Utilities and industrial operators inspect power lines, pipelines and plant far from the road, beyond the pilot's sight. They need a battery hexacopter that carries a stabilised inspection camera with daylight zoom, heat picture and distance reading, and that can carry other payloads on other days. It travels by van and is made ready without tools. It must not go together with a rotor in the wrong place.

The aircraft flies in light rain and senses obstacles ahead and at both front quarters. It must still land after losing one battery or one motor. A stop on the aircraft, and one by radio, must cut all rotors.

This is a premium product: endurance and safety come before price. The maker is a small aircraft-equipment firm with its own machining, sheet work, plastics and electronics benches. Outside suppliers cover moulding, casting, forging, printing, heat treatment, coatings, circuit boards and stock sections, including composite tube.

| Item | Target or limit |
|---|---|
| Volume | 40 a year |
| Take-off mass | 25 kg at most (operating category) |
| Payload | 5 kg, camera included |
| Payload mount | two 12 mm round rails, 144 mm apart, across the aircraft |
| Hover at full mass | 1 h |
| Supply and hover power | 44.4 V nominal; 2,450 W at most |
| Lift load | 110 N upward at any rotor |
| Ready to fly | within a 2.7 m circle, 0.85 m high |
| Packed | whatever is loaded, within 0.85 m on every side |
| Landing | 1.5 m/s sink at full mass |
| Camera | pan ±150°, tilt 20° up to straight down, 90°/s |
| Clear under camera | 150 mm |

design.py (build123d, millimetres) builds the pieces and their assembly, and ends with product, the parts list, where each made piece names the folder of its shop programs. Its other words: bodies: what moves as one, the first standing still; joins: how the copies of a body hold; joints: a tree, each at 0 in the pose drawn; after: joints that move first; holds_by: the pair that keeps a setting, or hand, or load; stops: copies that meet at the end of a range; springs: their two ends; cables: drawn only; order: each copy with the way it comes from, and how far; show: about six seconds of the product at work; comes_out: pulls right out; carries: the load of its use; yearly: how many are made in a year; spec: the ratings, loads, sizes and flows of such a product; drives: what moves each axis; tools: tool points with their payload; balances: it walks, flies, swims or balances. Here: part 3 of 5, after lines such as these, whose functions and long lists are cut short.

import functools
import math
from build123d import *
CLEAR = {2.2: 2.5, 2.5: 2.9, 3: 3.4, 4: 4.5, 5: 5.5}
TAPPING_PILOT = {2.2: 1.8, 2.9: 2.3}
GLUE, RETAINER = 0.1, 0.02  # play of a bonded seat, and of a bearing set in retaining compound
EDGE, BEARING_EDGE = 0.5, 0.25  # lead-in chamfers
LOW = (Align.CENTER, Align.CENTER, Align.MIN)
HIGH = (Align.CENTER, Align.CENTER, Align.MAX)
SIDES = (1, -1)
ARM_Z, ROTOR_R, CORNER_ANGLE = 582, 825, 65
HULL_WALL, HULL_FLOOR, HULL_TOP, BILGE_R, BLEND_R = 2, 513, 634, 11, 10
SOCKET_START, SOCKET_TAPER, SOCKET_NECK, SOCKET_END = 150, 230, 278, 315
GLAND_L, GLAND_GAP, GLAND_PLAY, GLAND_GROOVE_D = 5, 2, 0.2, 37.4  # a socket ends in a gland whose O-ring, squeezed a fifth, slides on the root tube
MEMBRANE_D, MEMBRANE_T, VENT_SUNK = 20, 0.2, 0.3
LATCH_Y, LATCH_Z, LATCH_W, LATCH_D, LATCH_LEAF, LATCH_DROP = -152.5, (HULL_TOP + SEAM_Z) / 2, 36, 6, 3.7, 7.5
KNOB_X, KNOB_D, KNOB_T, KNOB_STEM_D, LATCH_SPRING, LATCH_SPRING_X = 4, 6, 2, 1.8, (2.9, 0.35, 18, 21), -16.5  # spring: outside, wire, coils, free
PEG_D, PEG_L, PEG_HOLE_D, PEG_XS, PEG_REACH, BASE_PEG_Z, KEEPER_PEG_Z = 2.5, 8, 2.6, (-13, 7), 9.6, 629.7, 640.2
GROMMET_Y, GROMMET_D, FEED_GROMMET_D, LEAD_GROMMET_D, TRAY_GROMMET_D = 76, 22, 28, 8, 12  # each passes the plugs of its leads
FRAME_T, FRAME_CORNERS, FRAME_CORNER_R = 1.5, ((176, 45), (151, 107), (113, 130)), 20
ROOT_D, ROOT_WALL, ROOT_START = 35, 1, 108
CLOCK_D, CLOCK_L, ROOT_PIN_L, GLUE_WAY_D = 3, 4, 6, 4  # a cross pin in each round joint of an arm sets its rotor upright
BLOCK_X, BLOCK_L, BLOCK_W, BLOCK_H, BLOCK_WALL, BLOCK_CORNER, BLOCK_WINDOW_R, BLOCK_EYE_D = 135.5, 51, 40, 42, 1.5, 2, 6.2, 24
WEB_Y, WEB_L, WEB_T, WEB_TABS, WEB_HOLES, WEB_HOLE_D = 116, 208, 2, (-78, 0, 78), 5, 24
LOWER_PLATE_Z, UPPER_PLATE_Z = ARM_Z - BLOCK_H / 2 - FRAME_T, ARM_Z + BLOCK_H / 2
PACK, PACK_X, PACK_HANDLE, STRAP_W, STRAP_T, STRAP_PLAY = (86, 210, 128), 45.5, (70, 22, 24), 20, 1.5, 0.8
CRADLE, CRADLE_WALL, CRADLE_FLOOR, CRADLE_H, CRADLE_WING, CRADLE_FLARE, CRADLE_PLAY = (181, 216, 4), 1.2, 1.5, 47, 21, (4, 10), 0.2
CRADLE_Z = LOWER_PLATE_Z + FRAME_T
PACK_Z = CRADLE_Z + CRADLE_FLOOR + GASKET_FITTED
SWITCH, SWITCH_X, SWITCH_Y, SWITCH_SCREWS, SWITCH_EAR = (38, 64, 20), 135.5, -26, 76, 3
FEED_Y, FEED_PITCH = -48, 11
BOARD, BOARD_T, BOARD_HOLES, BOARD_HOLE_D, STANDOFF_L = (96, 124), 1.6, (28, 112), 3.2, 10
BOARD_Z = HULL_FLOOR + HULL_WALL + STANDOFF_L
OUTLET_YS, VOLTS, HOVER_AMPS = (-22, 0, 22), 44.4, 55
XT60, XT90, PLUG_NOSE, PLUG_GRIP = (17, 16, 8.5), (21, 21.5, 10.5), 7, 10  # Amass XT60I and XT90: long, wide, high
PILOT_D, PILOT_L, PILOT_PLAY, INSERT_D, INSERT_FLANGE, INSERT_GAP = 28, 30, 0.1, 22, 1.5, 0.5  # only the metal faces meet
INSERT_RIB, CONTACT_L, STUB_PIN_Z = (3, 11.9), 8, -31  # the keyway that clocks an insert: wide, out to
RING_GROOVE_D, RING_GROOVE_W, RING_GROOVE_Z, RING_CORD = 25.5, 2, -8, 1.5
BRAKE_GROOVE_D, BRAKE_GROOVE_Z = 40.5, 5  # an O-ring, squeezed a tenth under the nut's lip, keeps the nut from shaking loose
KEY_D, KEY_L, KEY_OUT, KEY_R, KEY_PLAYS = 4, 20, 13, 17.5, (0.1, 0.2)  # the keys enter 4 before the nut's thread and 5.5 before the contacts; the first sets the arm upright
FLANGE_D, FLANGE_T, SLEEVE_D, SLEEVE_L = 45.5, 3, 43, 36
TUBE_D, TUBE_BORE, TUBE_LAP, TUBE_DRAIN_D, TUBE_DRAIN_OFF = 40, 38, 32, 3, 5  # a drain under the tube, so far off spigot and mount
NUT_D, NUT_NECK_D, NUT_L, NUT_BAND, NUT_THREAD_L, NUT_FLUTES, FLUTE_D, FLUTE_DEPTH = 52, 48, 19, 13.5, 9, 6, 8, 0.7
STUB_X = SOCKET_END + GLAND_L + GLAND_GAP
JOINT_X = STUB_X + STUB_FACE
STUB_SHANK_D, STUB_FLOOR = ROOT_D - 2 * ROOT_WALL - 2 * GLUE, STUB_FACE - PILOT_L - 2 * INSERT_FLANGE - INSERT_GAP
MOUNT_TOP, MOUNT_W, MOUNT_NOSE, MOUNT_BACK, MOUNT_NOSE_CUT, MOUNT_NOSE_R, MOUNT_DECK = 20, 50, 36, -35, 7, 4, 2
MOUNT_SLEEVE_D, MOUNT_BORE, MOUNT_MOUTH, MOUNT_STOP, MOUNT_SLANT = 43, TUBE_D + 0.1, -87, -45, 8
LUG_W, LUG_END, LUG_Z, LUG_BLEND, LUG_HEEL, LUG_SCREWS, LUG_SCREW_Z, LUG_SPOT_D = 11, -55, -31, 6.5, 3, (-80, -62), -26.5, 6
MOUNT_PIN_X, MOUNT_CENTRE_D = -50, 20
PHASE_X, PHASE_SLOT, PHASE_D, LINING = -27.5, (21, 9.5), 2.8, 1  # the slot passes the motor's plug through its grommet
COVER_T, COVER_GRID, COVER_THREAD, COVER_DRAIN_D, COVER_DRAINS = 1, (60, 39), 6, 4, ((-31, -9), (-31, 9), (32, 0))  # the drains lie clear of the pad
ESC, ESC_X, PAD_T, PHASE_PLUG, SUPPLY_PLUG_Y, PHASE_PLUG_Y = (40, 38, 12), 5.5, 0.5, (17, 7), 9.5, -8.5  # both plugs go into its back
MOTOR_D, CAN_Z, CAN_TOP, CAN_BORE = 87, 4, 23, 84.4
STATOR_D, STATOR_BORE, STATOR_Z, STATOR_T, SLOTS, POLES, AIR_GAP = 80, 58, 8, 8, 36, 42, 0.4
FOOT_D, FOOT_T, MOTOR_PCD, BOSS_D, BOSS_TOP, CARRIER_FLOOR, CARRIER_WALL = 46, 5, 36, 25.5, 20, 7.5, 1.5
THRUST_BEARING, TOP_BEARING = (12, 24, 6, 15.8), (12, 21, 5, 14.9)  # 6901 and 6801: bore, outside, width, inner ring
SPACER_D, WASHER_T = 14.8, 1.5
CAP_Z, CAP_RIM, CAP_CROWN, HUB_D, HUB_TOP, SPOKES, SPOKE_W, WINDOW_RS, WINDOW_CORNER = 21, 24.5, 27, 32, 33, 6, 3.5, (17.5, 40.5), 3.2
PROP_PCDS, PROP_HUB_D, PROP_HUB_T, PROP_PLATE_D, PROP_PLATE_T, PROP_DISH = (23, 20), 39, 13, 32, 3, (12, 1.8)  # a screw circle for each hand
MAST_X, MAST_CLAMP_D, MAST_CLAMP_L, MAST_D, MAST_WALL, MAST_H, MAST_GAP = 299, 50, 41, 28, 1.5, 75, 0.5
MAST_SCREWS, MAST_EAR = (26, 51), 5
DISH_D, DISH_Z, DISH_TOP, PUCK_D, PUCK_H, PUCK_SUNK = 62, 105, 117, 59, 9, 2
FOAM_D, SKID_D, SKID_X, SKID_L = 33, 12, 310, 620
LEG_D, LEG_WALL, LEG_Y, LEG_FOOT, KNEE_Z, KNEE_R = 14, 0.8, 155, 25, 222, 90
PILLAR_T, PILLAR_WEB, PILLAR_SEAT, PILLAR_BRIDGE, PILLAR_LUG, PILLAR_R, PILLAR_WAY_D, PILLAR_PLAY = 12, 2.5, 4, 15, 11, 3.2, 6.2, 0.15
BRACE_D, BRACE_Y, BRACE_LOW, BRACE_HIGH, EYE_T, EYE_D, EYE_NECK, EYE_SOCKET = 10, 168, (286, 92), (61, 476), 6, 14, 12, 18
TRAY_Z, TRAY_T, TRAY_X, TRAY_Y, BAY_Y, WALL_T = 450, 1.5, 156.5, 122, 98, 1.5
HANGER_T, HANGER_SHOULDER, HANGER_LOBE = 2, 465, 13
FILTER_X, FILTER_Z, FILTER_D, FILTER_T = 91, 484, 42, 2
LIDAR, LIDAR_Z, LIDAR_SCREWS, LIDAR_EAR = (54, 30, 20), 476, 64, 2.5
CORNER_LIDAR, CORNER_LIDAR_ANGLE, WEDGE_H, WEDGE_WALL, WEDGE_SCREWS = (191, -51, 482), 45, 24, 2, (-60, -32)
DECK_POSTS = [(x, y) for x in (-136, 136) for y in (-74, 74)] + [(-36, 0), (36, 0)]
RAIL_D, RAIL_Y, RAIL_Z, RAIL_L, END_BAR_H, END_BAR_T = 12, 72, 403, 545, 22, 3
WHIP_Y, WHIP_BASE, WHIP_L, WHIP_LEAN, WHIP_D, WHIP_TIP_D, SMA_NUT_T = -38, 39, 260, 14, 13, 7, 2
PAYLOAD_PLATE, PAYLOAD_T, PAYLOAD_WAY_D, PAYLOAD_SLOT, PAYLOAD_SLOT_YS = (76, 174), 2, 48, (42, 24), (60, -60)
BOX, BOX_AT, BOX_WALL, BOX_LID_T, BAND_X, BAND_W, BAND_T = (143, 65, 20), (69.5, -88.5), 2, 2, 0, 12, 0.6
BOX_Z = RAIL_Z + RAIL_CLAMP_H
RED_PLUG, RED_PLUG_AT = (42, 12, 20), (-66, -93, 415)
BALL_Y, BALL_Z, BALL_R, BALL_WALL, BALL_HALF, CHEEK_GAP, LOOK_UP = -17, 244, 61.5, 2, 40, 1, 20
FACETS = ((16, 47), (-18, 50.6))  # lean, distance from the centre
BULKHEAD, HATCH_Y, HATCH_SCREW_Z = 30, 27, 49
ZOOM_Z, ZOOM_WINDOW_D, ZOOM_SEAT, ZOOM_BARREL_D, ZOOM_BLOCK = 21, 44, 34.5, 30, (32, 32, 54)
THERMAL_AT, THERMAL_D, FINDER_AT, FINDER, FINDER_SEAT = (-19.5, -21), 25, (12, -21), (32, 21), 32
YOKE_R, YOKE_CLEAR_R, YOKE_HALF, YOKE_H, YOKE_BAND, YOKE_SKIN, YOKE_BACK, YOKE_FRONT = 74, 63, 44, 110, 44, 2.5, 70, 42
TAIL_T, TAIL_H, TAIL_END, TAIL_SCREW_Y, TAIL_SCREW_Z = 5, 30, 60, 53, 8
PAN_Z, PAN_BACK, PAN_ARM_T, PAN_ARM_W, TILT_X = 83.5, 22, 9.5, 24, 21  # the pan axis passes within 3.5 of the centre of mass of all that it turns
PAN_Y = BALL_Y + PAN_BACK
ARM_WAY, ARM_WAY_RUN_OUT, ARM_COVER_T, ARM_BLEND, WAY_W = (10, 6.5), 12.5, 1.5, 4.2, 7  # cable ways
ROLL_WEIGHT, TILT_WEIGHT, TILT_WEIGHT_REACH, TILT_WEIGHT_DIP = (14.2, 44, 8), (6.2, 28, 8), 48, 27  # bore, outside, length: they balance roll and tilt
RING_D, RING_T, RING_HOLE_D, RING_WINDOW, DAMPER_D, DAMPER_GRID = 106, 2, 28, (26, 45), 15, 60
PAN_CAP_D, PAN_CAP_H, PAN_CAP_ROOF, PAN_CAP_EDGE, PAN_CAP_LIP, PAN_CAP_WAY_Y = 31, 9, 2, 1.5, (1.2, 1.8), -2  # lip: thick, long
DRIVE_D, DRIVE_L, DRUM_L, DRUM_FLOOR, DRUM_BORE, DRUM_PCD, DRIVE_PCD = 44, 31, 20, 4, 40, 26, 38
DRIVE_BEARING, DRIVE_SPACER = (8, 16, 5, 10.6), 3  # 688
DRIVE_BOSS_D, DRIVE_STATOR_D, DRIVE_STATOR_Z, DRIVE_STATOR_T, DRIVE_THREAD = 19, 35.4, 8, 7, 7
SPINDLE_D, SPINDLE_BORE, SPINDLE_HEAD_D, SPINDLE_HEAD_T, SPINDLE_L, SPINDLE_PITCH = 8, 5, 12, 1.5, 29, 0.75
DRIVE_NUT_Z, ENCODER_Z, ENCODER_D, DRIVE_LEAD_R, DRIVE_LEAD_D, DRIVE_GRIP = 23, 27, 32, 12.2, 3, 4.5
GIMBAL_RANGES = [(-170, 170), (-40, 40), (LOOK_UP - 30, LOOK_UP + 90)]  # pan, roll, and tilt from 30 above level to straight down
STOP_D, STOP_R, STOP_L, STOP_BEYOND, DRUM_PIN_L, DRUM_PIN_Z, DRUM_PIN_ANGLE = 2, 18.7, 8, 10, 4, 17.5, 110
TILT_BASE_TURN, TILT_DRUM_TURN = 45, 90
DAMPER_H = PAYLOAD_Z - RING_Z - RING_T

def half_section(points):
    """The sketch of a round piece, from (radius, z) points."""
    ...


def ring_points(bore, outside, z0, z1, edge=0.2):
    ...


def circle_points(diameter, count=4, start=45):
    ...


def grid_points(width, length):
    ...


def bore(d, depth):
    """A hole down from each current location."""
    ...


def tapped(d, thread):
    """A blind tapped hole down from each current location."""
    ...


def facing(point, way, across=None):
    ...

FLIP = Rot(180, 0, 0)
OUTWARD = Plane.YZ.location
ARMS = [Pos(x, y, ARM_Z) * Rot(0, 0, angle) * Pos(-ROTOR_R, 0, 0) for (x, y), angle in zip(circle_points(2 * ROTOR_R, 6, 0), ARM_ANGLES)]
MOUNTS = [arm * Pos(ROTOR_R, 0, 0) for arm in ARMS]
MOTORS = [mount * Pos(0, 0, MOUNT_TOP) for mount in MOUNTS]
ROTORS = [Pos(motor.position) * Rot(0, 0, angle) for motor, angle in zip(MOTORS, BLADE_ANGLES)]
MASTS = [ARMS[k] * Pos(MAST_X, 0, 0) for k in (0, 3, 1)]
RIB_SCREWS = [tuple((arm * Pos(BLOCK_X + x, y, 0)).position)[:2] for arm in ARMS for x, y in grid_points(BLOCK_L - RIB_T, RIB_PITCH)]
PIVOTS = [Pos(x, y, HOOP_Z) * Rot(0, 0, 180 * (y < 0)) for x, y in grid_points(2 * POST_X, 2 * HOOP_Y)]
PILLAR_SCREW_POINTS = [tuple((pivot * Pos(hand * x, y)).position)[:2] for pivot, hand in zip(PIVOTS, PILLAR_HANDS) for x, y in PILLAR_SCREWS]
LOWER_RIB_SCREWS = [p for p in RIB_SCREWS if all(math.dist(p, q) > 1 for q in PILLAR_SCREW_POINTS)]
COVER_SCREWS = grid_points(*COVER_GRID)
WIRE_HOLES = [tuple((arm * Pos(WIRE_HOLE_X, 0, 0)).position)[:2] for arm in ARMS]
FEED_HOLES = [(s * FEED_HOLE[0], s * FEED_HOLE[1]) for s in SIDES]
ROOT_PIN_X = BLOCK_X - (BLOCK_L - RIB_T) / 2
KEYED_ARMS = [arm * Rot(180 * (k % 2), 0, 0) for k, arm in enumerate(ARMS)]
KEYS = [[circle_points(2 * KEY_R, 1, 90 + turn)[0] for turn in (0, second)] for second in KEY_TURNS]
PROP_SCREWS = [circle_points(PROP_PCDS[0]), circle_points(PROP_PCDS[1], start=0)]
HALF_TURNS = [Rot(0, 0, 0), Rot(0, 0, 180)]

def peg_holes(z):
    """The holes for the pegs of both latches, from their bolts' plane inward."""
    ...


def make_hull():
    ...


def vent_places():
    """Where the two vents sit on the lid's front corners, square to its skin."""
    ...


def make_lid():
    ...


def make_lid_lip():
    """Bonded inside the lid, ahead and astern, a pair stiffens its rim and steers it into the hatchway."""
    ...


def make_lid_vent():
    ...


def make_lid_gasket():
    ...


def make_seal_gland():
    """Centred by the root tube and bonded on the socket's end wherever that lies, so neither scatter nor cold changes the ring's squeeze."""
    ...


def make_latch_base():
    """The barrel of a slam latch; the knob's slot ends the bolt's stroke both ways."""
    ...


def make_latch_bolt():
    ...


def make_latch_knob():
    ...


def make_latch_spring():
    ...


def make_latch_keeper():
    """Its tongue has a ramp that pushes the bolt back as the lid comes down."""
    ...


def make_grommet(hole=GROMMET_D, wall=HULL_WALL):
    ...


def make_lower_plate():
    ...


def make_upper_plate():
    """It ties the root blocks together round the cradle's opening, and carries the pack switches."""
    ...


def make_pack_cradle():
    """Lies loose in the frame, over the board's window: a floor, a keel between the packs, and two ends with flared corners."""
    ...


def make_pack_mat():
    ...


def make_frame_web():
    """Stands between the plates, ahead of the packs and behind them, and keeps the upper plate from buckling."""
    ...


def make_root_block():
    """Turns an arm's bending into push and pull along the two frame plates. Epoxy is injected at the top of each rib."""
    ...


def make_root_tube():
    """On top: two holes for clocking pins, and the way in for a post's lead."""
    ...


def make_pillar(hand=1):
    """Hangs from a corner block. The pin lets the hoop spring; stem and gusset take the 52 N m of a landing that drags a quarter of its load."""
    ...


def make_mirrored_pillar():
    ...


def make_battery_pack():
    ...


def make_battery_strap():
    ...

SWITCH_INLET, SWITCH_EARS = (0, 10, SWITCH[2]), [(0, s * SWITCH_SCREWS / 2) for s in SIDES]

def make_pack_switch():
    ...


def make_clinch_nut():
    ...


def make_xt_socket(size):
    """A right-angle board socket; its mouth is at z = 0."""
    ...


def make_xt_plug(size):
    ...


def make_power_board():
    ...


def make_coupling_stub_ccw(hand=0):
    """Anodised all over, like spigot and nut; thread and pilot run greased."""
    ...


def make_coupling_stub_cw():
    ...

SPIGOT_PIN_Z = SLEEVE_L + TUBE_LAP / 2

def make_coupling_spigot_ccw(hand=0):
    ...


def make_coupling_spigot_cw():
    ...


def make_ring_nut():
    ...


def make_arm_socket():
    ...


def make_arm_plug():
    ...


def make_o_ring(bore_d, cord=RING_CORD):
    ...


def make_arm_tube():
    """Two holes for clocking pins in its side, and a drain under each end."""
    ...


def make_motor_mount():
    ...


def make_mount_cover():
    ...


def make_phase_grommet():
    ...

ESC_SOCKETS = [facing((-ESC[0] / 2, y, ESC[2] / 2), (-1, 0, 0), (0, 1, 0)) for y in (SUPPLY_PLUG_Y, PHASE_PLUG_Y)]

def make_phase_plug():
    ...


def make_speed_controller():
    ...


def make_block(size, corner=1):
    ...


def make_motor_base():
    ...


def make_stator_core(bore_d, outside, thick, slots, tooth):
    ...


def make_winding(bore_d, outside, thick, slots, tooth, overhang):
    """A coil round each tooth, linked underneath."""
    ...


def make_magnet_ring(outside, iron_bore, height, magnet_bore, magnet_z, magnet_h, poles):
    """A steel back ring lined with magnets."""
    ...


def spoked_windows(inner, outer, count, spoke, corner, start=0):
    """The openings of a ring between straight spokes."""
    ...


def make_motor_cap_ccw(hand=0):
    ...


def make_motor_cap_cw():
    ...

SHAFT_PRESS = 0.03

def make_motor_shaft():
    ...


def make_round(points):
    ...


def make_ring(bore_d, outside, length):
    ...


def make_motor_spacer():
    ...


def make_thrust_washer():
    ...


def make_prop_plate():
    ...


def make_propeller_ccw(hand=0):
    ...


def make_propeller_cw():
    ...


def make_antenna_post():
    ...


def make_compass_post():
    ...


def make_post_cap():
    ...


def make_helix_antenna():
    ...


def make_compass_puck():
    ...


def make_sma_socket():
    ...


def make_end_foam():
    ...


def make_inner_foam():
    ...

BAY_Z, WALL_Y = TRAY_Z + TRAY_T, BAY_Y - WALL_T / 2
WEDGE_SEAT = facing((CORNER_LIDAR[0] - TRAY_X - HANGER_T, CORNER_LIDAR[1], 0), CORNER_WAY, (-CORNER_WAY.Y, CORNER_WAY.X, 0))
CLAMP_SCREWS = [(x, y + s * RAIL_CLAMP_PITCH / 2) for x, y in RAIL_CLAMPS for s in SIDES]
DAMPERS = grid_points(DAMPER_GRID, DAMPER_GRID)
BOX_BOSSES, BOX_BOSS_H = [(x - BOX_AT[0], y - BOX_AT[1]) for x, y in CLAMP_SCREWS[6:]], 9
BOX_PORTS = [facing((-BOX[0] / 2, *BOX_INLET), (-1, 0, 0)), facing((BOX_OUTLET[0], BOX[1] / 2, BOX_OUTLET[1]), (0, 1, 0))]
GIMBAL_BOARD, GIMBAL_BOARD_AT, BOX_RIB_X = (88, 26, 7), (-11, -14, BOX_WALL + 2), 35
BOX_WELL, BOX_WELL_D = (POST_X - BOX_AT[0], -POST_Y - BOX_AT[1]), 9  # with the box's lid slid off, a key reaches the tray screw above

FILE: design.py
def make_payload_plate():
    with BuildPart() as plate:
        with BuildSketch():
            RectangleRounded(*PAYLOAD_PLATE, 6)
            with Locations(CLAMP_SCREWS[:8] + [(x, y + PAN_Y) for x, y in DAMPERS]):
                Circle(CLEAR[3] / 2, mode=Mode.SUBTRACT)
            with Locations((0, PAN_Y)):
                Circle(PAYLOAD_WAY_D / 2, mode=Mode.SUBTRACT)
            with Locations([(0, y) for y in PAYLOAD_SLOT_YS]):
                SlotOverall(*PAYLOAD_SLOT, mode=Mode.SUBTRACT)
        extrude(amount=PAYLOAD_T)
    return plate.part


def make_payload_box():
    with BuildPart() as box:
        with BuildSketch():
            RectangleRounded(*BOX[:2], 2.5)
        extrude(amount=BOX[2])
        with Locations((0, 0, BOX_WALL)):
            Box(BOX[0] - 2 * BOX_WALL, BOX[1] - 2 * BOX_WALL, BOX[2], align=LOW, mode=Mode.SUBTRACT)
            with Locations([(GIMBAL_BOARD_AT[0] + s * BOX_RIB_X, GIMBAL_BOARD_AT[1]) for s in SIDES]):
                Box(8, GIMBAL_BOARD[1], 2, align=LOW)
        with Locations(BOX_BOSSES):
            Cylinder(5, BOX_BOSS_H, align=LOW)
        with Locations([(x, y, BOX_BOSS_H) for x, y in BOX_BOSSES]):
            bore(CLEAR[3], BOX_BOSS_H)
            bore(4, 4)
        with Locations((*BOX_WELL, BOX[2])):
            Cylinder(BOX_WELL_D / 2 + 1.5, BOX[2], align=HIGH)
            bore(BOX_WELL_D, BOX[2])
        with Locations(BOX_PORTS):
            bore(LEAD_GROMMET_D, BOX_WALL)
    return box.part


def make_payload_box_lid():
    room = (BOX[0] - 2 * BOX_WALL - 0.5, BOX[1] - 2 * BOX_WALL - 0.5)
    with BuildPart() as lid:
        with BuildSketch():
            RectangleRounded(*BOX[:2], 2.5)
        extrude(amount=BOX_LID_T)
        with BuildSketch():
            RectangleRounded(*room, 2)
            RectangleRounded(room[0] - 3, room[1] - 3, 1, mode=Mode.SUBTRACT)
        extrude(amount=-2.5)
    return lid.part


def make_box_band():
    """A steel band round the payload box, drawn tight by a toggle in front."""
    high = BOX[2] + BOX_LID_T
    with BuildPart() as band:
        with BuildSketch(Plane.YZ):
            with Locations((0, high / 2)):
                RectangleRounded(BOX[1] + 2 * BAND_T, high + 2 * BAND_T, BAND_T)
                Rectangle(BOX[1], high, mode=Mode.SUBTRACT)
        extrude(amount=BAND_W / 2, both=True)
        with Locations((0, -BOX[1] / 2 - BAND_T - 1.5, high / 2)):
            Box(BAND_W, 3, high - 2)
        with Locations((0, -BOX[1] / 2 - BAND_T - 2, high - 6)):
            Box(BAND_W - 4, 2, 3, mode=Mode.SUBTRACT)
    return band.part


def make_payload_plug():
    with BuildPart() as plug:
        Box(*RED_PLUG)
        fillet(plug.edges().filter_by(Axis.X), 3)
        with BuildSketch(Plane.YZ.offset(-6)):
            Rectangle(RED_PLUG[1] + 1, RED_PLUG[2] + 1)
            Rectangle(RED_PLUG[1] - 4, RED_PLUG[2] - 6, mode=Mode.SUBTRACT)
        extrude(amount=2.5, mode=Mode.SUBTRACT)
    return plug.part


def make_plug_holder():
    pad = RED_PLUG_AT[1] + RED_PLUG[1] / 2 + RAIL_Y
    rise = RED_PLUG_AT[2] - RAIL_Z
    with BuildPart() as holder:
        with BuildSketch():
            Circle(RAIL_D / 2 + 2)
            Polygon((0, 0), (0, RAIL_D / 2 + 2), (pad + 3, rise + 7), (pad, rise + 7), (pad, rise - 8), (-5, -6), align=None)
            Circle(RAIL_D / 2 + GLUE, mode=Mode.SUBTRACT)
            Rectangle(RAIL_D, 2 * RAIL_D, align=(Align.MIN, Align.CENTER), mode=Mode.SUBTRACT)
        extrude(amount=10, both=True)
    return holder.part


def make_damper():
    r = DAMPER_D / 2
    with BuildPart() as damper:
        with BuildSketch(Plane.XZ):
            with BuildLine():
                Polyline((r - 2.5, 6), (r - 2.5, 0), (0, 0), (0, DAMPER_H), (r - 2.5, DAMPER_H), (r - 2.5, DAMPER_H - 6))
                ThreePointArc((r - 2.5, 6), (r, DAMPER_H / 2), (r - 2.5, DAMPER_H - 6))
            make_face()
        revolve(axis=Axis.Z)
        with Locations(FLIP, Pos(0, 0, DAMPER_H)):
            bore(3, 7)
    return damper.part


def make_damper_ring():
    with BuildPart() as ring:
        with BuildSketch():
            Circle(RING_D / 2)
            Circle(RING_HOLE_D / 2, mode=Mode.SUBTRACT)
            add(spoked_windows(*RING_WINDOW, 4, 13, 4, 45), mode=Mode.SUBTRACT)
            for points, d in ((DAMPERS, CLEAR[3]), (circle_points(DRIVE_PCD), CLEAR[2.5])):
                with Locations(points):
                    Circle(d / 2, mode=Mode.SUBTRACT)
        extrude(amount=RING_T)
    return ring.part


def make_pan_cap():
    """Keeps rain off the pan drive's board. It is bedded in sealant, and the leads are potted in its grommet."""
    lip, (thick, long), ceiling = RING_HOLE_D / 2 - GLUE, PAN_CAP_LIP, PAN_CAP_H - PAN_CAP_ROOF
    with BuildPart() as cap:
        revolve(half_section([(lip - thick, -long), (lip, -long, 0.3), (lip, 0), (PAN_CAP_D / 2, 0), (PAN_CAP_D / 2, PAN_CAP_H, PAN_CAP_EDGE),
                              (0, PAN_CAP_H), (0, ceiling), (lip - thick, ceiling)]), Axis.Z)
        with Locations((0, PAN_CAP_WAY_Y, PAN_CAP_H)):
            bore(LEAD_GROMMET_D, PAN_CAP_ROOF)
    return cap.part


# ---------------------------------------------------------------- gimbal

DRIVE_BEARING_ZS = (DRUM_FLOOR + DRIVE_SPACER, DRUM_FLOOR + 2 * DRIVE_SPACER + DRIVE_BEARING[2])
DRIVE_MAGNET_Z, DRIVE_DISC_Z, DRIVE_NOSE_Z, DRIVE_SEAT_D = DRIVE_STATOR_Z - 1, DRUM_L + 0.6, DRIVE_BEARING_ZS[0] - 1.5, DRIVE_BEARING[1] + RETAINER
DRUM = [(SPINDLE_D / 2, 0, 0.3), (DRIVE_D / 2, 0, EDGE), (DRIVE_D / 2, DRUM_L, 0.3), (DRUM_BORE / 2, DRUM_L, EDGE), (DRUM_BORE / 2, DRIVE_MAGNET_Z),
        (DRUM_BORE / 2 - 1, DRIVE_MAGNET_Z), (DRUM_BORE / 2 - 1, DRUM_FLOOR), (SPINDLE_D / 2, DRUM_FLOOR)]

DRIVE_BASE = [(DRIVE_BEARING[1] / 2 - 1.2, DRIVE_NOSE_Z), ((DRIVE_BOSS_D - GLUE / 2) / 2, DRIVE_NOSE_Z, EDGE), ((DRIVE_BOSS_D - GLUE / 2) / 2, DRIVE_STATOR_Z + DRIVE_STATOR_T),
              (DRIVE_BOSS_D / 2 + 1, DRIVE_STATOR_Z + DRIVE_STATOR_T), (DRIVE_BOSS_D / 2 + 1, DRIVE_DISC_Z), (DRIVE_D / 2, DRIVE_DISC_Z, 0.3), (DRIVE_D / 2, DRIVE_L, EDGE),
              (ENCODER_D / 2, DRIVE_L, EDGE), (ENCODER_D / 2, ENCODER_Z), (ENCODER_D / 2 - 2, ENCODER_Z), (ENCODER_D / 2 - 2, DRIVE_NUT_Z),
              (DRIVE_SEAT_D / 2, DRIVE_NUT_Z, 0.3), (DRIVE_SEAT_D / 2, DRIVE_BEARING_ZS[0]), (DRIVE_BEARING[1] / 2 - 1.2, DRIVE_BEARING_ZS[0])]
SPINDLE = [(SPINDLE_BORE / 2, -SPINDLE_HEAD_T), (SPINDLE_HEAD_D / 2, -SPINDLE_HEAD_T, 0.3), (SPINDLE_HEAD_D / 2, 0), ((SPINDLE_D + SHAFT_PRESS) / 2, 0),
           ((SPINDLE_D + SHAFT_PRESS) / 2, DRUM_FLOOR - 0.5), (SPINDLE_D / 2, DRUM_FLOOR), (SPINDLE_D / 2, SPINDLE_L, EDGE), (SPINDLE_BORE / 2, SPINDLE_L)]
SPINDLE_THREAD = (DRIVE_NUT_Z - 1, SPINDLE_L)
SPINDLE_SPACER = (SPINDLE_D + 0.1, DRIVE_BEARING[3] - 0.1, DRIVE_SPACER)
SPACER_ZS = [z - DRIVE_SPACER for z in (*DRIVE_BEARING_ZS, DRIVE_NUT_Z)]  # the third keeps the nut off the outer ring
DRUM_PIN = Rot(0, 0, DRUM_PIN_ANGLE) * Pos(DRIVE_D / 2, 0, DRUM_PIN_Z) * OUTWARD
STOP_ANGLES = [sorted({(DRUM_PIN_ANGLE + turn + end + s * STOP_BEYOND) % 360 for end, s in zip(ends, (-1, 1))})
               for ends, turn in zip(GIMBAL_RANGES, (0, 0, TILT_DRUM_TURN - TILT_BASE_TURN - LOOK_UP))]
STOPS = [[Rot(0, 0, angle) * Pos(STOP_R, 0, DRIVE_DISC_Z) * FLIP for angle in angles] for angles in STOP_ANGLES]
STOP_HOLES, STOP_HOLE_DEPTH = [place for places in STOPS for place in places], STOP_L / 2 + 0.6
OVERTRAVEL = math.floor(10 * (STOP_BEYOND - math.degrees(math.asin(STOP_D / STOP_R)))) / 10


def make_drive_spindle():
    with BuildPart() as spindle:
        revolve(half_section(SPINDLE), Axis.Z)
    return spindle.part


def make_spindle_spacer():
    return make_ring(*SPINDLE_SPACER)


def make_drive_drum():
    with BuildPart() as drum:
        revolve(half_section(DRUM), Axis.Z)
        with Locations([(x, y, DRUM_FLOOR) for x, y in circle_points(DRUM_PCD)]):
            bore(2.5, DRUM_FLOOR)
        with Locations(DRUM_PIN):
            bore(STOP_D, DRUM_PIN_L)
    return drum.part


def make_drive_base():
    with BuildPart() as base:
        revolve(half_section(DRIVE_BASE), Axis.Z)
        with Locations([(x, y, DRIVE_L) for x, y in circle_points(DRIVE_PCD)]):
            tapped(2.5, DRIVE_THREAD)
        with Locations((DRIVE_LEAD_R, 0, DRIVE_NUT_Z)):
            bore(DRIVE_LEAD_D, DRIVE_NUT_Z - DRIVE_DISC_Z)  # the winding's leads
        with Locations(STOP_HOLES):
            bore(STOP_D, STOP_HOLE_DEPTH)
    return base.part


def make_encoder_board():
    with BuildPart() as board:
        revolve(half_section(ring_points(15.5, ENCODER_D - 2 * GLUE, 0, 1, 0.1)), Axis.Z)
        with Locations([(x, y, 1) for x, y in circle_points(23, 3, 60)]):
            Box(4, 4, 1, align=LOW)
    return board.part


def drive_holes(place, pcd, grip, depth):
    """Counterbored holes for the four M2.5 screws of a drive; z of the place points away from the drive."""
    with Locations([place * Pos(x, y, depth) for x, y in circle_points(pcd)]):
        bore(CLEAR[2.5], depth)
        bore(HEAD_SEAT_D, depth - grip)


ROLL_SEAT = facing((0, YOKE_BACK, 0), (0, 1, 0), (1, 0, 0))
TILT_SEAT = Plane.YZ.offset(TILT_X).location
PAN_ARM_Y = YOKE_BACK + DRIVE_L
PAN_ARM_CORNER, PAN_ARM_KNEE = 60, 36
PAN_ARM_BEND, BASE_GRIP, HEAD_SEAT_D, HUB_SEAT_D = 30, 3, 5, SPINDLE_HEAD_D + 0.3


def pan_arm_line(inward=0):
    """The corners (y, z) of the arm's centre line, or of a line so far toward the ball."""
    level, back = PAN_Z - PAN_ARM_T / 2, PAN_ARM_Y + PAN_ARM_T / 2
    lean = math.atan2(level - PAN_ARM_KNEE, back - PAN_ARM_CORNER)
    return [(PAN_BACK, level - inward), (PAN_ARM_CORNER - inward * math.tan(lean / 2), level - inward),
            (back - inward, PAN_ARM_KNEE - inward * math.tan(math.pi / 4 - lean / 2)), (back - inward, 0)]


def pan_arm_side(thick, inward=0):
    with BuildSketch(Plane.YZ) as side:
        with BuildLine():
            FilletPolyline(*pan_arm_line(inward), radius=PAN_ARM_BEND - inward)
            offset(amount=thick / 2)
        make_face()
    return side.sketch


def pan_arm_hub():
    """Either round end of the arm, which leaves it along y."""
    with BuildSketch() as hub:
        Circle(DRIVE_D / 2)
        Rectangle(PAN_ARM_W, DRIVE_D / 2 + EDGE, align=(Align.CENTER, Align.MIN))
        fillet(hub.vertices().filter_by_position(Axis.Y, 1, DRIVE_D / 2 - 1), ARM_BLEND)
    return hub.sketch


PAN_HUB, ROLL_CUP = Pos(0, PAN_BACK, PAN_Z), ROLL_SEAT * Pos(0, 0, DRIVE_L) * Rot(0, 0, 180)
ARM_WAY_INWARD, CUP_D, CUP_DEPTH, HUB_SEAT_DEPTH = PAN_ARM_T / 2 - ARM_WAY[1] + ARM_WAY_RUN_OUT, ENCODER_D - 4, PAN_ARM_T - 2, 4


def make_pan_arm():
    """Milled from solid, so that the camera's first mode, near 50 Hz, lies above the stabilising loops."""
    with BuildPart() as arm:
        extrude(pan_arm_side(PAN_ARM_T), amount=PAN_ARM_W / 2, both=True)
        extrude(PAN_HUB * pan_arm_hub(), amount=-PAN_ARM_T)
        extrude(ROLL_CUP * pan_arm_hub(), amount=PAN_ARM_T)
        extrude(pan_arm_side(2 * ARM_WAY_RUN_OUT, ARM_WAY_INWARD), amount=ARM_WAY[0] / 2, both=True, mode=Mode.SUBTRACT)
        with Locations(ROLL_CUP * FLIP):
            bore(CUP_D, CUP_DEPTH)
        with Locations(PAN_HUB):
            bore(HUB_SEAT_D, HUB_SEAT_DEPTH)
        drive_holes(PAN_HUB * FLIP, DRUM_PCD, DRIVE_GRIP, PAN_ARM_T)
        drive_holes(ROLL_CUP, DRIVE_PCD, BASE_GRIP, PAN_ARM_T)
    return arm.part


def make_arm_cover():
    """Shuts the cable way on the inside of the pan arm."""
    with BuildPart() as cover:
        with BuildSketch(Plane.YZ):
            add(Plane.YZ.to_local_coords(pan_arm_side(ARM_COVER_T, (PAN_ARM_T - ARM_COVER_T) / 2)))
            with Locations((PAN_BACK, PAN_Z - PAN_ARM_T)):
                Rectangle(19, ARM_COVER_T, align=(Align.CENTER, Align.MIN))
            with Locations((PAN_ARM_Y, 0)):
                Rectangle(PAN_ARM_T, DRIVE_D + 2 * EDGE, mode=Mode.SUBTRACT)
        extrude(amount=ARM_WAY[0] / 2 - GLUE, both=True)
    return cover.part


def make_yoke():
    with BuildPart() as shoulders:
        Sphere(YOKE_R - YOKE_SKIN)
        Box(2 * YOKE_R, 2 * YOKE_R, YOKE_BAND, mode=Mode.SUBTRACT)
    with BuildPart() as yoke:
        with Locations((0, YOKE_FRONT, 0)):
            Box(2 * YOKE_HALF, YOKE_BACK - YOKE_FRONT, YOKE_H, align=(Align.CENTER, Align.MIN, Align.CENTER))
        Sphere(YOKE_R, mode=Mode.INTERSECT)
        Sphere(YOKE_CLEAR_R, mode=Mode.SUBTRACT)
        add(shoulders.part, mode=Mode.SUBTRACT)  # above and below its band it is only a skin
        Cylinder(YOKE_CLEAR_R + 4, WAY_W, mode=Mode.SUBTRACT)  # cable way
        with Locations(ROLL_SEAT):
            bore(HUB_SEAT_D, 12)
        drive_holes(ROLL_SEAT * FLIP, DRUM_PCD, DRIVE_GRIP, 12)
        with Locations([facing((x, TAIL_SCREW_Y, z), (x, 0, 0)) for x, z in grid_points(2 * YOKE_HALF, 2 * TAIL_SCREW_Z)]):
            bore(TAPPING_PILOT[2.2], 7.5)
    return yoke.part


CHEEK_X, TAIL_GRIP = BALL_HALF + CHEEK_GAP, 3.3


def cheek():
    """The +x cap of the sphere, with a tail that reaches back to the yoke."""
    with BuildPart() as cap:
        Sphere(BALL_R, rotation=(0, 90, 0))
        split(bisect_by=Plane.YZ.offset(CHEEK_X))
        with BuildSketch(Plane.YZ.offset(YOKE_HALF)):
            with Locations((TAIL_END / 2, 0)):
                RectangleRounded(TAIL_END, TAIL_H, 9)
        extrude(amount=TAIL_T)
        Sphere(BALL_R - BALL_WALL, rotation=(0, 90, 0), mode=Mode.SUBTRACT)
        with Locations([facing((YOKE_HALF + TAIL_T, TAIL_SCREW_Y, s * TAIL_SCREW_Z), (1, 0, 0)) for s in SIDES]):
            bore(CLEAR[2.2], TAIL_T)
            bore(4.6, TAIL_T - TAIL_GRIP)
    return cap.part


def make_drive_cheek():
    back = TILT_X + DRIVE_L
    with BuildPart() as seat:
        with BuildSketch(Plane.YZ.offset(back)):
            Circle(DRIVE_D / 2 + 2)
            Circle(ENCODER_D / 2 - 1, mode=Mode.SUBTRACT)
        extrude(amount=BALL_R - back)
        with BuildSketch(Plane.YZ.offset(back)):
            Circle(DRIVE_D / 2 + 2)
            Circle(DRIVE_D / 2 + 0.15, mode=Mode.SUBTRACT)
        extrude(amount=-3)
        with Locations((back, DRIVE_D / 2, 0)):
            Box(20, 20, 8, mode=Mode.SUBTRACT)
        Sphere(BALL_R - BALL_WALL / 2, rotation=(0, 90, 0), mode=Mode.INTERSECT)
    with BuildPart() as cap:
        add(cheek())
        add(seat.part)
        with Locations((YOKE_HALF + 1, 39, 0)):
            Box(5.5, 26, WAY_W, mode=Mode.SUBTRACT)  # cable way
        with Locations([facing((BALL_R, 0, s * DRIVE_PCD / 2), (1, 0, 0)) for s in SIDES]):
            bore(CLEAR[2.5], BALL_R - back)
            bore(HEAD_SEAT_D, BALL_R - back - BASE_GRIP)
    return cap.part


IDLER_L, ROLL_WEIGHT_X = 16, CHEEK_X + 1
TILT_WEIGHT_SEAT = Rot(-90 - TILT_WEIGHT_DIP, 0, 0) * Pos(0, 0, TILT_WEIGHT_REACH)


def make_roll_weight():
    return make_ring(*ROLL_WEIGHT)


def make_tilt_weight():
    return make_ring(*TILT_WEIGHT)


def make_idle_cheek():
    seat = IDLER_L - DRIVE_BEARING[2]
    with BuildPart() as cap:
        add(cheek())
        with Locations(Plane.YZ.offset(CHEEK_X)):
            Cylinder(ROLL_WEIGHT[0] / 2 - GLUE, BALL_R - CHEEK_X - 1.5, align=LOW)
            Cylinder(DRIVE_BEARING[3] / 2, CHEEK_GAP, align=HIGH)
        with Locations(Plane.YZ.offset(ROLL_WEIGHT_X + ROLL_WEIGHT[2])):
            Cylinder(ROLL_WEIGHT[0] / 2 + 3, BALL_R - 1.5 - ROLL_WEIGHT_X - ROLL_WEIGHT[2], align=LOW)
        with Locations(Plane.YZ.offset(BALL_HALF + seat)):
            bore(DRIVE_BEARING[0] + GLUE, seat)
        mirror(about=Plane.YZ, mode=Mode.REPLACE)
    return cap.part


def ahead(x, z, reach):
    """A place in the ball's face, looking along -y."""
    return facing((x, -reach, z), (0, -1, 0), (1, 0, 0))


def ball_solid(wall=0):
    """The ball with its flat sides and the two facets of its face; with a wall, the room inside it."""
    with BuildPart() as ball:
        Sphere(BALL_R - wall, rotation=(0, 90, 0))
        Box(2 * (BALL_HALF - wall), 3 * BALL_R, 3 * BALL_R, mode=Mode.INTERSECT)
        for lean, reach in FACETS:
            with Locations(Rot(-lean, 0, 0) * ahead(0, 0, reach - wall)):
                Box(3 * BALL_R, 3 * BALL_R, BALL_R, align=LOW, mode=Mode.SUBTRACT)
    return ball.part


def ball_shell():
    with BuildPart() as room:
        add(ball_solid(BALL_WALL))
        with BuildSketch(Plane(ahead(0, 0, BULKHEAD))):  # a barrel behind each window
            for at, d in (((0, ZOOM_Z), ZOOM_WINDOW_D), (THERMAL_AT, THERMAL_D)):
                with Locations(at):
                    Circle(d / 2 + BALL_WALL)
            with Locations(FINDER_AT):
                RectangleRounded(*[size + 2 * BALL_WALL for size in FINDER], 4)
        extrude(amount=BALL_R, mode=Mode.SUBTRACT)
        with Locations([(0, HATCH_Y + 4, s * (HATCH_SCREW_Z + 4)) for s in SIDES]):
            Box(9, 28, 17, mode=Mode.SUBTRACT)  # screw bosses
    with BuildPart() as ball:
        add(ball_solid())
        add(room.part, mode=Mode.SUBTRACT)
    return ball.part


TILT_WALL, HATCH_GRIP = 2.5, 3


def make_ball_body():
    idle = facing((-BALL_HALF, 0, 0), (-1, 0, 0), (0, 1, 0))
    with BuildPart() as ball:
        add(ball_shell())
        split(bisect_by=Plane.XZ.offset(-HATCH_Y))
        with Locations(ahead(0, ZOOM_Z, BALL_R)):
            bore(ZOOM_WINDOW_D, BALL_R - ZOOM_SEAT)
            bore(ZOOM_BARREL_D + 2 * GLUE, BALL_R - BULKHEAD)
        with Locations(ahead(*THERMAL_AT, BALL_R)):
            bore(THERMAL_D, BALL_R - BULKHEAD)
        for size, reach in ((FINDER, FINDER_SEAT), ((FINDER[0] - 5, FINDER[1] - 5), BULKHEAD)):
            with BuildSketch(Plane(ahead(*FINDER_AT, reach))):
                RectangleRounded(*size, 2.5)
            extrude(amount=BALL_R, mode=Mode.SUBTRACT)
        with Locations(Plane.YZ.offset(BALL_HALF)):
            Cylinder(DRIVE_D / 2 + 3, BALL_HALF - TILT_X + TILT_WALL, align=HIGH)
            bore(DRIVE_D + 2, BALL_HALF - TILT_X)
            bore(HUB_SEAT_D, BALL_HALF)
        with Locations([TILT_SEAT * Pos(*p) for p in circle_points(DRUM_PCD)]):
            bore(CLEAR[2.5], TILT_WALL)
        with Locations(idle):
            Cylinder(DRIVE_BEARING[1] / 2 + 2.5, DRIVE_BEARING[2] + 2, align=HIGH)
            bore(DRIVE_BEARING[1] + GLUE / 2, DRIVE_BEARING[2])
            bore(DRIVE_BEARING[1] - 2.5, 8)
            with Locations(circle_points(DRUM_PCD)):
                bore(6, 8)  # the driver's way to the tilt drum
        with Locations([facing((0, HATCH_Y, s * HATCH_SCREW_Z), (0, 1, 0)) for s in SIDES]):
            bore(TAPPING_PILOT[2.2], 8)
    return ball.part


def make_ball_hatch():
    """Bedded on the ball in a sealant that peels off for service."""
    with BuildPart() as hatch:
        add(ball_shell())
        split(bisect_by=Plane.XZ.offset(-HATCH_Y), keep=Keep.BOTTOM)
        with Locations([facing((0, BALL_R, s * HATCH_SCREW_Z), (0, 1, 0)) for s in SIDES]):
            bore(CLEAR[2.2], BALL_R - HATCH_Y)
            bore(4.6, BALL_R - HATCH_Y - HATCH_GRIP)
        with Locations(TILT_WEIGHT_SEAT):
            Cylinder(TILT_WEIGHT[0] / 2 - GLUE, TILT_WEIGHT[2], align=LOW)
            with Locations((0, 0, TILT_WEIGHT[2])):
                Cylinder(TILT_WEIGHT[0] / 2 + 3, BALL_R - BALL_WALL / 2 - TILT_WEIGHT_REACH - TILT_WEIGHT[2], align=LOW)
    return hatch.part


def make_zoom_camera():
    r, nose = ZOOM_BARREL_D / 2, ZOOM_SEAT - BULKHEAD - 0.3
    with BuildPart() as camera:
        Box(*ZOOM_BLOCK, align=HIGH)
        revolve(half_section([(0, 0), (r, 0), (r, nose), (r - 2, nose), (r - 4, nose - 2), (r - 7, nose - 2), (r - 8, nose - 3.5), (0, nose - 2)]), Axis.Z)
    return camera.part


def make_zoom_window():
    """A black lens hood round a domed front glass."""
    r = ZOOM_WINDOW_D / 2 - GLUE
    return make_round([(0, 0), (r, 0), (r, 4), (r - 2, 4), (r - 4, 2.5), (r - 7, 2.5), (r - 8, 1.2), (r - 11, 1.2), (r - 12, 2), (r - 17, 3), (0, 3.3)])


def make_thermal_camera():
    r = THERMAL_D / 2 - GLUE
    with BuildPart() as camera:
        Box(THERMAL_D + 0.6, THERMAL_D + 0.6, 17, align=HIGH)
        revolve(half_section([(0, 0), (r, 0), (r, 13), (r - 2, 13), (r - 5, 11), (r - 8, 12), (0, 12.4)]), Axis.Z)
    return camera.part


def make_range_finder():
    with BuildPart() as finder:
        add(make_block((FINDER[0] - 2 * GLUE, FINDER[1] - 2 * GLUE, 11), 2.5))
        Box(FINDER[0] - 8, FINDER[1] - 8, 5, align=HIGH)
        for x, y, d in ((6, 0, 16), (-9, 4.5, 6), (-9, -4.5, 6)):
            with Locations((x, y, 11)):
                bore(d, 1.5)
    return finder.part


# ---------------------------------------------------------------- standard parts

def make_cap_screw(d, length):
    head, key = {2.5: (4.5, 2), 3: (5.5, 2.5), 4: (7, 3)}[d]
    with BuildPart() as screw:
        revolve(half_section([(0, -length), (d / 2, -length, 0.12 * d), (d / 2, 0), (head / 2, 0), (head / 2, d, 0.09 * d), (0, d)]), Axis.Z)
        with BuildSketch(Plane.XY.offset(d)):
            RegularPolygon(key / 2, 6, major_radius=False)
        extrude(amount=-0.55 * d, mode=Mode.SUBTRACT)
    return screw.part


def make_button_screw(d, length):
    head, high, key = 1.9 * d, 0.55 * d, {2.5: 1.5, 3: 2, 4: 2.5}[d]
    with BuildPart() as screw:
        revolve(half_section([(0, -length), (d / 2, -length, 0.12 * d), (d / 2, 0), (head / 2, 0), (head / 2, 0.15 * high), (0.45 * head, 0.4 * high), (0.22 * head, high), (0, high)]), Axis.Z)
        with BuildSketch(Plane.XY.offset(high)):
            RegularPolygon(key / 2, 6, major_radius=False)
        extrude(amount=-0.6 * high, mode=Mode.SUBTRACT)
    return screw.part


def make_tapping_screw(d, length):
    head, high = 1.9 * d, 0.83 * d
    with BuildPart() as screw:
        revolve(half_section([(0, -length), (0.1 * d, -length), (d / 2, 0.8 * d - length), (d / 2, 0), (head / 2, 0), (head / 2, 0.58 * high), (0.33 * head, high), (0, high)]), Axis.Z)
        with Locations([Pos(0, 0, high) * Rot(0, 0, turn) for turn in (0, 90)]):
            Box(d, 0.22 * d, 0.5 * high, align=HIGH, mode=Mode.SUBTRACT)
    return screw.part


def make_hexagon(d, across_flats, high):
    """A nut or standoff."""
    with BuildPart() as nut:
        with BuildSketch():
            RegularPolygon(across_flats / 2, 6, major_radius=False)
            Circle(d / 2, mode=Mode.SUBTRACT)
        extrude(amount=high)
    return nut.part


def make_lock_nut(d):
    across_flats, high = {3: (5.5, 4), 4: (7, 5)}[d]
    with BuildPart() as nut:
        add(make_hexagon(d, across_flats, 0.8 * d))
        revolve(half_section([(d / 2, 0.8 * d), (0.47 * across_flats, 0.8 * d), (0.4 * across_flats, high), (d / 2, high)]), Axis.Z)
    return nut.part


def make_pin(d, z0, z1):
    return make_round([(0, z0), (d / 2, z0, 0.1 * d), (d / 2, z1, 0.1 * d), (0, z1)])


def make_disc(d, thick):
    with BuildPart() as disc:
        Cylinder(d / 2, thick, align=LOW)
    return disc.part


def make_inner_ring(bearing):
    bore_d, _, width, inner = bearing
    return make_round([(bore_d / 2, 0, BEARING_EDGE), (inner / 2, 0), (inner / 2, width), (bore_d / 2, width, BEARING_EDGE)])


def make_outer_ring(bearing):
    _, outside, width, inner = bearing
    shield, land = inner / 2 + 0.1, (outside - (inner - bearing[0])) / 2
    return make_round([(shield, 0.3), (land, 0.3), (land, 0), (outside / 2, 0, BEARING_EDGE), (outside / 2, width, BEARING_EDGE), (land, width), (land, width - 0.3), (shield, width - 0.3)])


# ---------------------------------------------------------------- places

def up(x, y, z):
    return Pos(x, y, z)


def down(x, y, z):
    return Pos(x, y, z) * FLIP


FRONT, REAR = Plane.XZ.location, Rot(0, 0, 180) * Plane.XZ.location
OUTLETS = [turn * Pos(BOARD[0] / 2, y, BOARD_Z + BOARD_T + XT60[2] / 2) * OUTWARD for turn, y in
           zip([HALF_TURNS[k] for k in (0, 0, 1, 1, 1, 0)], [OUTLET_YS[k] for k in (1, 2, 0, 1, 2, 0)])]
INLETS = [turn * Pos(BOARD[0] / 2, FEED_Y, BOARD_Z + BOARD_T + XT90[2] / 2) * OUTWARD for turn in HALF_TURNS]
SWITCHES = [turn * Pos(SWITCH_X, SWITCH_Y, UPPER_PLATE_Z + FRAME_T) for turn in HALF_TURNS]
BOLTS = [turn * Pos(0, LATCH_Y, LATCH_Z) for turn in HALF_TURNS]
FANS = [Pos(s * FILTER_X, WALL_T - BAY_Y, FILTER_Z) * REAR for s in SIDES]
FEET = grid_points(2 * SKID_X, 2 * LEG_Y)
CONTROLLERS = [mount * Pos(ESC_X, 0, PAD_T) for mount in MOUNTS]
BRACE_ENDS = [facing((s * a[0], BRACE_Y, a[1]), (s * (b[0] - a[0]), 0, b[1] - a[1]), (b[1] - a[1], 0, s * (a[0] - b[0])))
              for s in SIDES for a, b in ((BRACE_LOW, BRACE_HIGH), (BRACE_HIGH, BRACE_LOW))]
WEDGES = [Pos(s * (TRAY_X + HANGER_T), 0, CORNER_LIDAR[2]) * Rot(0, 90 - 90 * s, 0) for s in SIDES]
LIDARS = [Pos(0, -BAY_Y, LIDAR_Z) * FRONT] + [wedge * WEDGE_SEAT for wedge in WEDGES]
WHIPS = [facing((s * (RAIL_L / 2 - END_BAR_T), WHIP_Y, RAIL_Z), (s, 0, 0), (0, s, 0)) for s in SIDES]
BOX_PLACE = Pos(*BOX_AT, BOX_Z)
GIMBAL = Pos(0, BALL_Y, BALL_Z)
BALL = GIMBAL * Rot(-LOOK_UP, 0, 0)
DRIVES = [GIMBAL * PAN_HUB, GIMBAL * ROLL_SEAT, GIMBAL * TILT_SEAT * Rot(0, 0, TILT_BASE_TURN)]
DRUMS = DRIVES[:2] + [BALL * TILT_SEAT * Rot(0, 0, TILT_DRUM_TURN)]
IDLER = GIMBAL * Plane.YZ.offset(-BALL_HALF).location

if __name__ == "__main__":
    def laid(piece, places):
        return [place * piece for place in places]

    def within(places, *spots):
        return [place * spot for place in places for spot in spots]

    motor_mount, clocking_pin = make_motor_mount(), make_pin(CLOCK_D, 0, CLOCK_L)
    end_foam, inner_foam = make_end_foam(), make_inner_foam()
    screw_m3x6, screw_m3x8, drive_screw, small_tapping = make_button_screw(3, 6), make_button_screw(3, 8), make_cap_screw(2.5, 8), make_tapping_screw(2.2, 9.5)
    standoff, lock_nut_m3, bay_screw = make_hexagon(3, 5.5, STANDOFF_L), make_lock_nut(3), make_tapping_screw(2.9, 9.5)
    rotor_stator, drive_stator = (STATOR_BORE, STATOR_D, STATOR_T, SLOTS, 2.2), (DRIVE_BOSS_D, DRIVE_STATOR_D, DRIVE_STATOR_T, 12, 2.4)
    assembly = Compound(children=[
        Location() * make_hull(),  # Hull-1
        Location() * make_lid(),  # Lid-1
        *laid(make_lid_vent(), vent_places()),  # Lid vent
        *laid(make_disc(MEMBRANE_D, MEMBRANE_T), within(vent_places(), down(0, 0, -VENT_SUNK))),  # Vent membrane
        *laid(make_lid_lip(), HALF_TURNS),  # Lid lip
        up(0, 0, HULL_TOP) * make_lid_gasket(),  # Lid gasket-1
        *laid(make_latch_base(), HALF_TURNS),  # Latch base
        *laid(make_latch_bolt(), within(BOLTS, OUTWARD)),  # Latch bolt
        *laid(make_latch_knob(), within(BOLTS, up(KNOB_X, 0, 0) * FRONT)),  # Latch knob
        *laid(make_latch_spring(), within(BOLTS, up(LATCH_SPRING_X, 0, 0) * OUTWARD)),  # Latch spring
        *laid(make_latch_keeper(), HALF_TURNS),  # Latch keeper
        *laid(make_pin(PEG_D, 0, PEG_L), within(peg_holes(BASE_PEG_Z) + peg_holes(KEEPER_PEG_Z), up(0, 0, -PEG_REACH))),  # Latch peg
        *laid(make_grommet(), [up(0, s * GROMMET_Y, HULL_FLOOR) for s in SIDES]),  # Grommet
        *laid(make_grommet(GROMMET_D, FRAME_T), [up(*p, LOWER_PLATE_Z) for p in WIRE_HOLES]),  # Frame grommet
        *laid(make_grommet(FEED_GROMMET_D, FRAME_T), [up(*p, LOWER_PLATE_Z) for p in FEED_HOLES]),  # Feed grommet
        up(0, 0, LOWER_PLATE_Z) * make_lower_plate(),  # Lower plate-1
        up(0, 0, UPPER_PLATE_Z) * make_upper_plate(),  # Upper plate-1
        *laid(make_root_block(), within(ARMS, Pos(BLOCK_X, 0, 0))),  # Root block
        *laid(make_frame_web(), within(HALF_TURNS, up(0, WEB_T / 2 - WEB_Y, ARM_Z) * FRONT)),  # Frame web
        *laid(screw_m3x8, [down(*p, LOWER_PLATE_Z) for p in LOWER_RIB_SCREWS] + [up(*p, UPPER_PLATE_Z + FRAME_T) for p in RIB_SCREWS]),  # Rib screw
        *laid(make_pillar(), PIVOTS[::3]),  # Pillar
        *laid(make_mirrored_pillar(), PIVOTS[1:3]),  # Mirrored pillar
        *laid(make_cap_screw(3, 12), [down(*p, LOWER_PLATE_Z - PILLAR_SEAT) for p in PILLAR_SCREW_POINTS]),  # Pillar screw
        *laid(make_root_tube(), within(ARMS, Pos(ROOT_START, 0, 0) * OUTWARD)),  # Root tube
        *laid(make_pin(CLOCK_D, 0, ROOT_PIN_L), within(ARMS, down(ROOT_PIN_X, 0, BLOCK_H / 2))),  # Root pin
        *laid(make_seal_gland(), within(ARMS, Pos(SOCKET_END, 0, 0) * OUTWARD)),  # Seal gland
        *laid(make_o_ring(ROOT_D), within(ARMS, Pos(SOCKET_END + GLAND_L / 2, 0, 0) * OUTWARD)),  # Socket seal
        up(0, 0, CRADLE_Z) * make_pack_cradle(),  # Pack cradle-1
        *laid(make_pack_mat(), within(HALF_TURNS, up(PACK_X, 0, CRADLE_Z + CRADLE_FLOOR))),  # Pack mat
        *laid(make_battery_pack(), within(HALF_TURNS, up(PACK_X, 0, PACK_Z))),  # Battery pack
        *laid(make_battery_strap(), within(HALF_TURNS, up(PACK_X, 0, PACK_Z))),  # Battery strap
        *laid(make_pack_switch(), SWITCHES),  # Pack switch
        *laid(screw_m3x8, within(SWITCHES, *[up(*p, SWITCH_EAR) for p in SWITCH_EARS])),  # Switch screw
        *laid(make_clinch_nut(), within(SWITCHES, *[down(*p, -FRAME_T) for p in SWITCH_EARS])),  # Switch nut
        up(0, 0, BOARD_Z) * make_power_board(),  # Power board-1
        *laid(standoff, [up(*p, BOARD_Z - STANDOFF_L) for p in grid_points(*BOARD_HOLES)] + [up(*p, BAY_Z) for p in DECK_POSTS]),  # Standoff
        *laid(screw_m3x6, [seat(*p, z) for seat, z in ((down, HULL_FLOOR), (up, BOARD_Z + BOARD_T)) for p in grid_points(*BOARD_HOLES)]),  # Board screw
        *laid(make_xt_socket(XT60), OUTLETS),  # Arm outlet
        *laid(make_xt_plug(XT60), OUTLETS),  # Outlet plug
        *laid(make_xt_socket(XT90), INLETS),  # Battery inlet
        *laid(make_xt_plug(XT90), INLETS + within(SWITCHES, Pos(SWITCH_INLET) * Rot(0, 0, 90))),  # Battery plug
        *laid(make_coupling_stub_ccw(), within(KEYED_ARMS[0::2], Pos(STUB_X, 0, 0) * OUTWARD)),  # Coupling stub CCW
        *laid(make_coupling_stub_cw(), within(KEYED_ARMS[1::2], Pos(STUB_X, 0, 0) * OUTWARD)),  # Coupling stub CW
        *laid(clocking_pin, within(ARMS, down(STUB_X + STUB_PIN_Z, 0, ROOT_D / 2))),  # Stub pin

        *laid(make_arm_socket(), within(KEYED_ARMS, Pos(STUB_X + STUB_FLOOR, 0, 0) * OUTWARD)),  # Arm socket
        *laid(make_coupling_spigot_ccw(), within(KEYED_ARMS[0::2], Pos(JOINT_X, 0, 0) * OUTWARD)),  # Coupling spigot CCW
        *laid(make_coupling_spigot_cw(), within(KEYED_ARMS[1::2], Pos(JOINT_X, 0, 0) * OUTWARD)),  # Coupling spigot CW
        *laid(make_arm_plug(), within(KEYED_ARMS, Pos(JOINT_X - PILOT_L, 0, 0) * OUTWARD)),  # Arm plug
        *laid(make_o_ring(RING_GROOVE_D), within(ARMS, Pos(JOINT_X + RING_GROOVE_Z + RING_GROOVE_W / 2, 0, 0) * OUTWARD)),  # Coupling seal
        *laid(make_o_ring(BRAKE_GROOVE_D), within(ARMS, Pos(JOINT_X + BRAKE_GROOVE_Z + RING_GROOVE_W / 2, 0, 0) * OUTWARD)),  # Nut friction ring
        *laid(make_pin(KEY_D, 0, KEY_L), [arm * Pos(JOINT_X + KEY_OUT - KEY_L, 0, 0) * OUTWARD * Pos(*p) for k, arm in enumerate(KEYED_ARMS) for p in KEYS[k % 2]]),  # Coupling key
        *laid(make_ring_nut(), within(ARMS, Pos(JOINT_X - NUT_THREAD_L, 0, 0) * OUTWARD)),  # Ring nut
        *laid(make_arm_tube(), within(ARMS, Pos(JOINT_X + SLEEVE_L, 0, 0) * OUTWARD)),  # Arm tube
        *laid(clocking_pin, within(ARMS, up(JOINT_X + SPIGOT_PIN_Z, TUBE_D / 2, 0) * FRONT)),  # Spigot pin
        *laid(clocking_pin, within(MOUNTS, up(MOUNT_PIN_X, MOUNT_SLEEVE_D / 2, 0) * FRONT)),  # Mount pin
        *laid(motor_mount, MOUNTS[:4]),  # Black mount
        *laid(motor_mount, MOUNTS[4:]),  # Red mount
        *laid(make_cap_screw(3, 10), within(MOUNTS, *[facing((x, LUG_W / 2, LUG_SCREW_Z), (0, 1, 0)) for x in LUG_SCREWS])),  # Sleeve screw
        *laid(make_mount_cover(), within(MOUNTS, up(0, 0, -COVER_T))),  # Mount cover
        *laid(make_button_screw(2.5, 6), within(MOUNTS, *[down(*p, -COVER_T) for p in COVER_SCREWS])),  # Cover screw
        *laid(make_phase_grommet(), within(MOUNTS, up(PHASE_X, 0, MOUNT_TOP - MOUNT_DECK))),  # Phase grommet
        *laid(make_block((*ESC[:2], PAD_T)), within(CONTROLLERS, up(0, 0, -PAD_T))),  # Thermal pad
        *laid(make_speed_controller(), CONTROLLERS),  # Speed controller
        *laid(make_xt_plug(XT60), within(CONTROLLERS, ESC_SOCKETS[0])),  # Supply plug
        *laid(make_phase_plug(), within(CONTROLLERS, ESC_SOCKETS[1])),  # Phase plug
        *laid(make_motor_base(), MOTORS),  # Motor base
        *laid(make_button_screw(4, 8), within(MOTORS, *[down(*p, -MOUNT_DECK) for p in circle_points(MOTOR_PCD)])),  # Motor screw
        *laid(make_stator_core(*rotor_stator), within(MOTORS, up(0, 0, STATOR_Z))),  # Motor stator
        *laid(make_winding(*rotor_stator, 3.5), within(MOTORS, up(0, 0, STATOR_Z))),  # Motor winding
        *laid(make_outer_ring(THRUST_BEARING), MOTORS),  # Thrust bearing outer
        *laid(make_inner_ring(THRUST_BEARING), ROTORS),  # Thrust bearing inner
        *laid(make_outer_ring(TOP_BEARING), within(MOTORS, up(0, 0, BOSS_TOP - TOP_BEARING[2]))),  # Top bearing outer
        *laid(make_inner_ring(TOP_BEARING), within(ROTORS, up(0, 0, BOSS_TOP - TOP_BEARING[2]))),  # Top bearing inner
        *laid(make_motor_spacer(), within(ROTORS, up(0, 0, THRUST_BEARING[2]))),  # Motor spacer
        *laid(make_motor_shaft(), ROTORS),  # Motor shaft
        *laid(make_thrust_washer(), within(ROTORS, FLIP)),  # Thrust washer
        *laid(make_button_screw(4, 8), within(ROTORS, down(0, 0, -WASHER_T))),  # Thrust screw
        *laid(make_motor_cap_ccw(), ROTORS[0::2]),  # Motor cap CCW
        *laid(make_motor_cap_cw(), ROTORS[1::2]),  # Motor cap CW
        *laid(make_magnet_ring(MOTOR_D, CAN_BORE, CAN_TOP - CAN_Z, STATOR_D + 2 * AIR_GAP, STATOR_Z - CAN_Z - 1, STATOR_T + 2, POLES), within(ROTORS, up(0, 0, CAN_Z))),  # Motor magnets
        *laid(make_propeller_ccw(), within(ROTORS[0::2], up(0, 0, HUB_TOP))),  # Propeller CCW
        *laid(make_propeller_cw(), within(ROTORS[1::2], up(0, 0, HUB_TOP))),  # Propeller CW
        *laid(make_prop_plate(), within(ROTORS, up(0, 0, HUB_TOP + PROP_HUB_T))),  # Propeller plate
        *laid(make_cap_screw(3, 25), [rotor * up(*p, HUB_TOP + PROP_HUB_T + PROP_PLATE_T) for k, rotor in enumerate(ROTORS) for p in PROP_SCREWS[k % 2]]),  # Propeller screw
        *laid(make_antenna_post(), MASTS[:2]),  # Antenna post
        MASTS[2] * make_compass_post(),  # Compass post-1
        *laid(make_post_cap(), within(MASTS, FLIP)),  # Post cap
        *laid(small_tapping, within(MASTS, *[down(*p, 1.5 - MAST_EAR) for p in grid_points(*MAST_SCREWS)])),  # Post screw
        *laid(make_sma_socket(), within(MASTS[:2], up(0, 0, MAST_H - END_BAR_T)) + WHIPS),  # Antenna socket
        *laid(make_helix_antenna(), within(MASTS[:2], up(0, 0, MAST_H))),  # Helix antenna
        MASTS[2] * up(0, 0, DISH_TOP - PUCK_SUNK) * make_compass_puck(),  # Compass puck-1
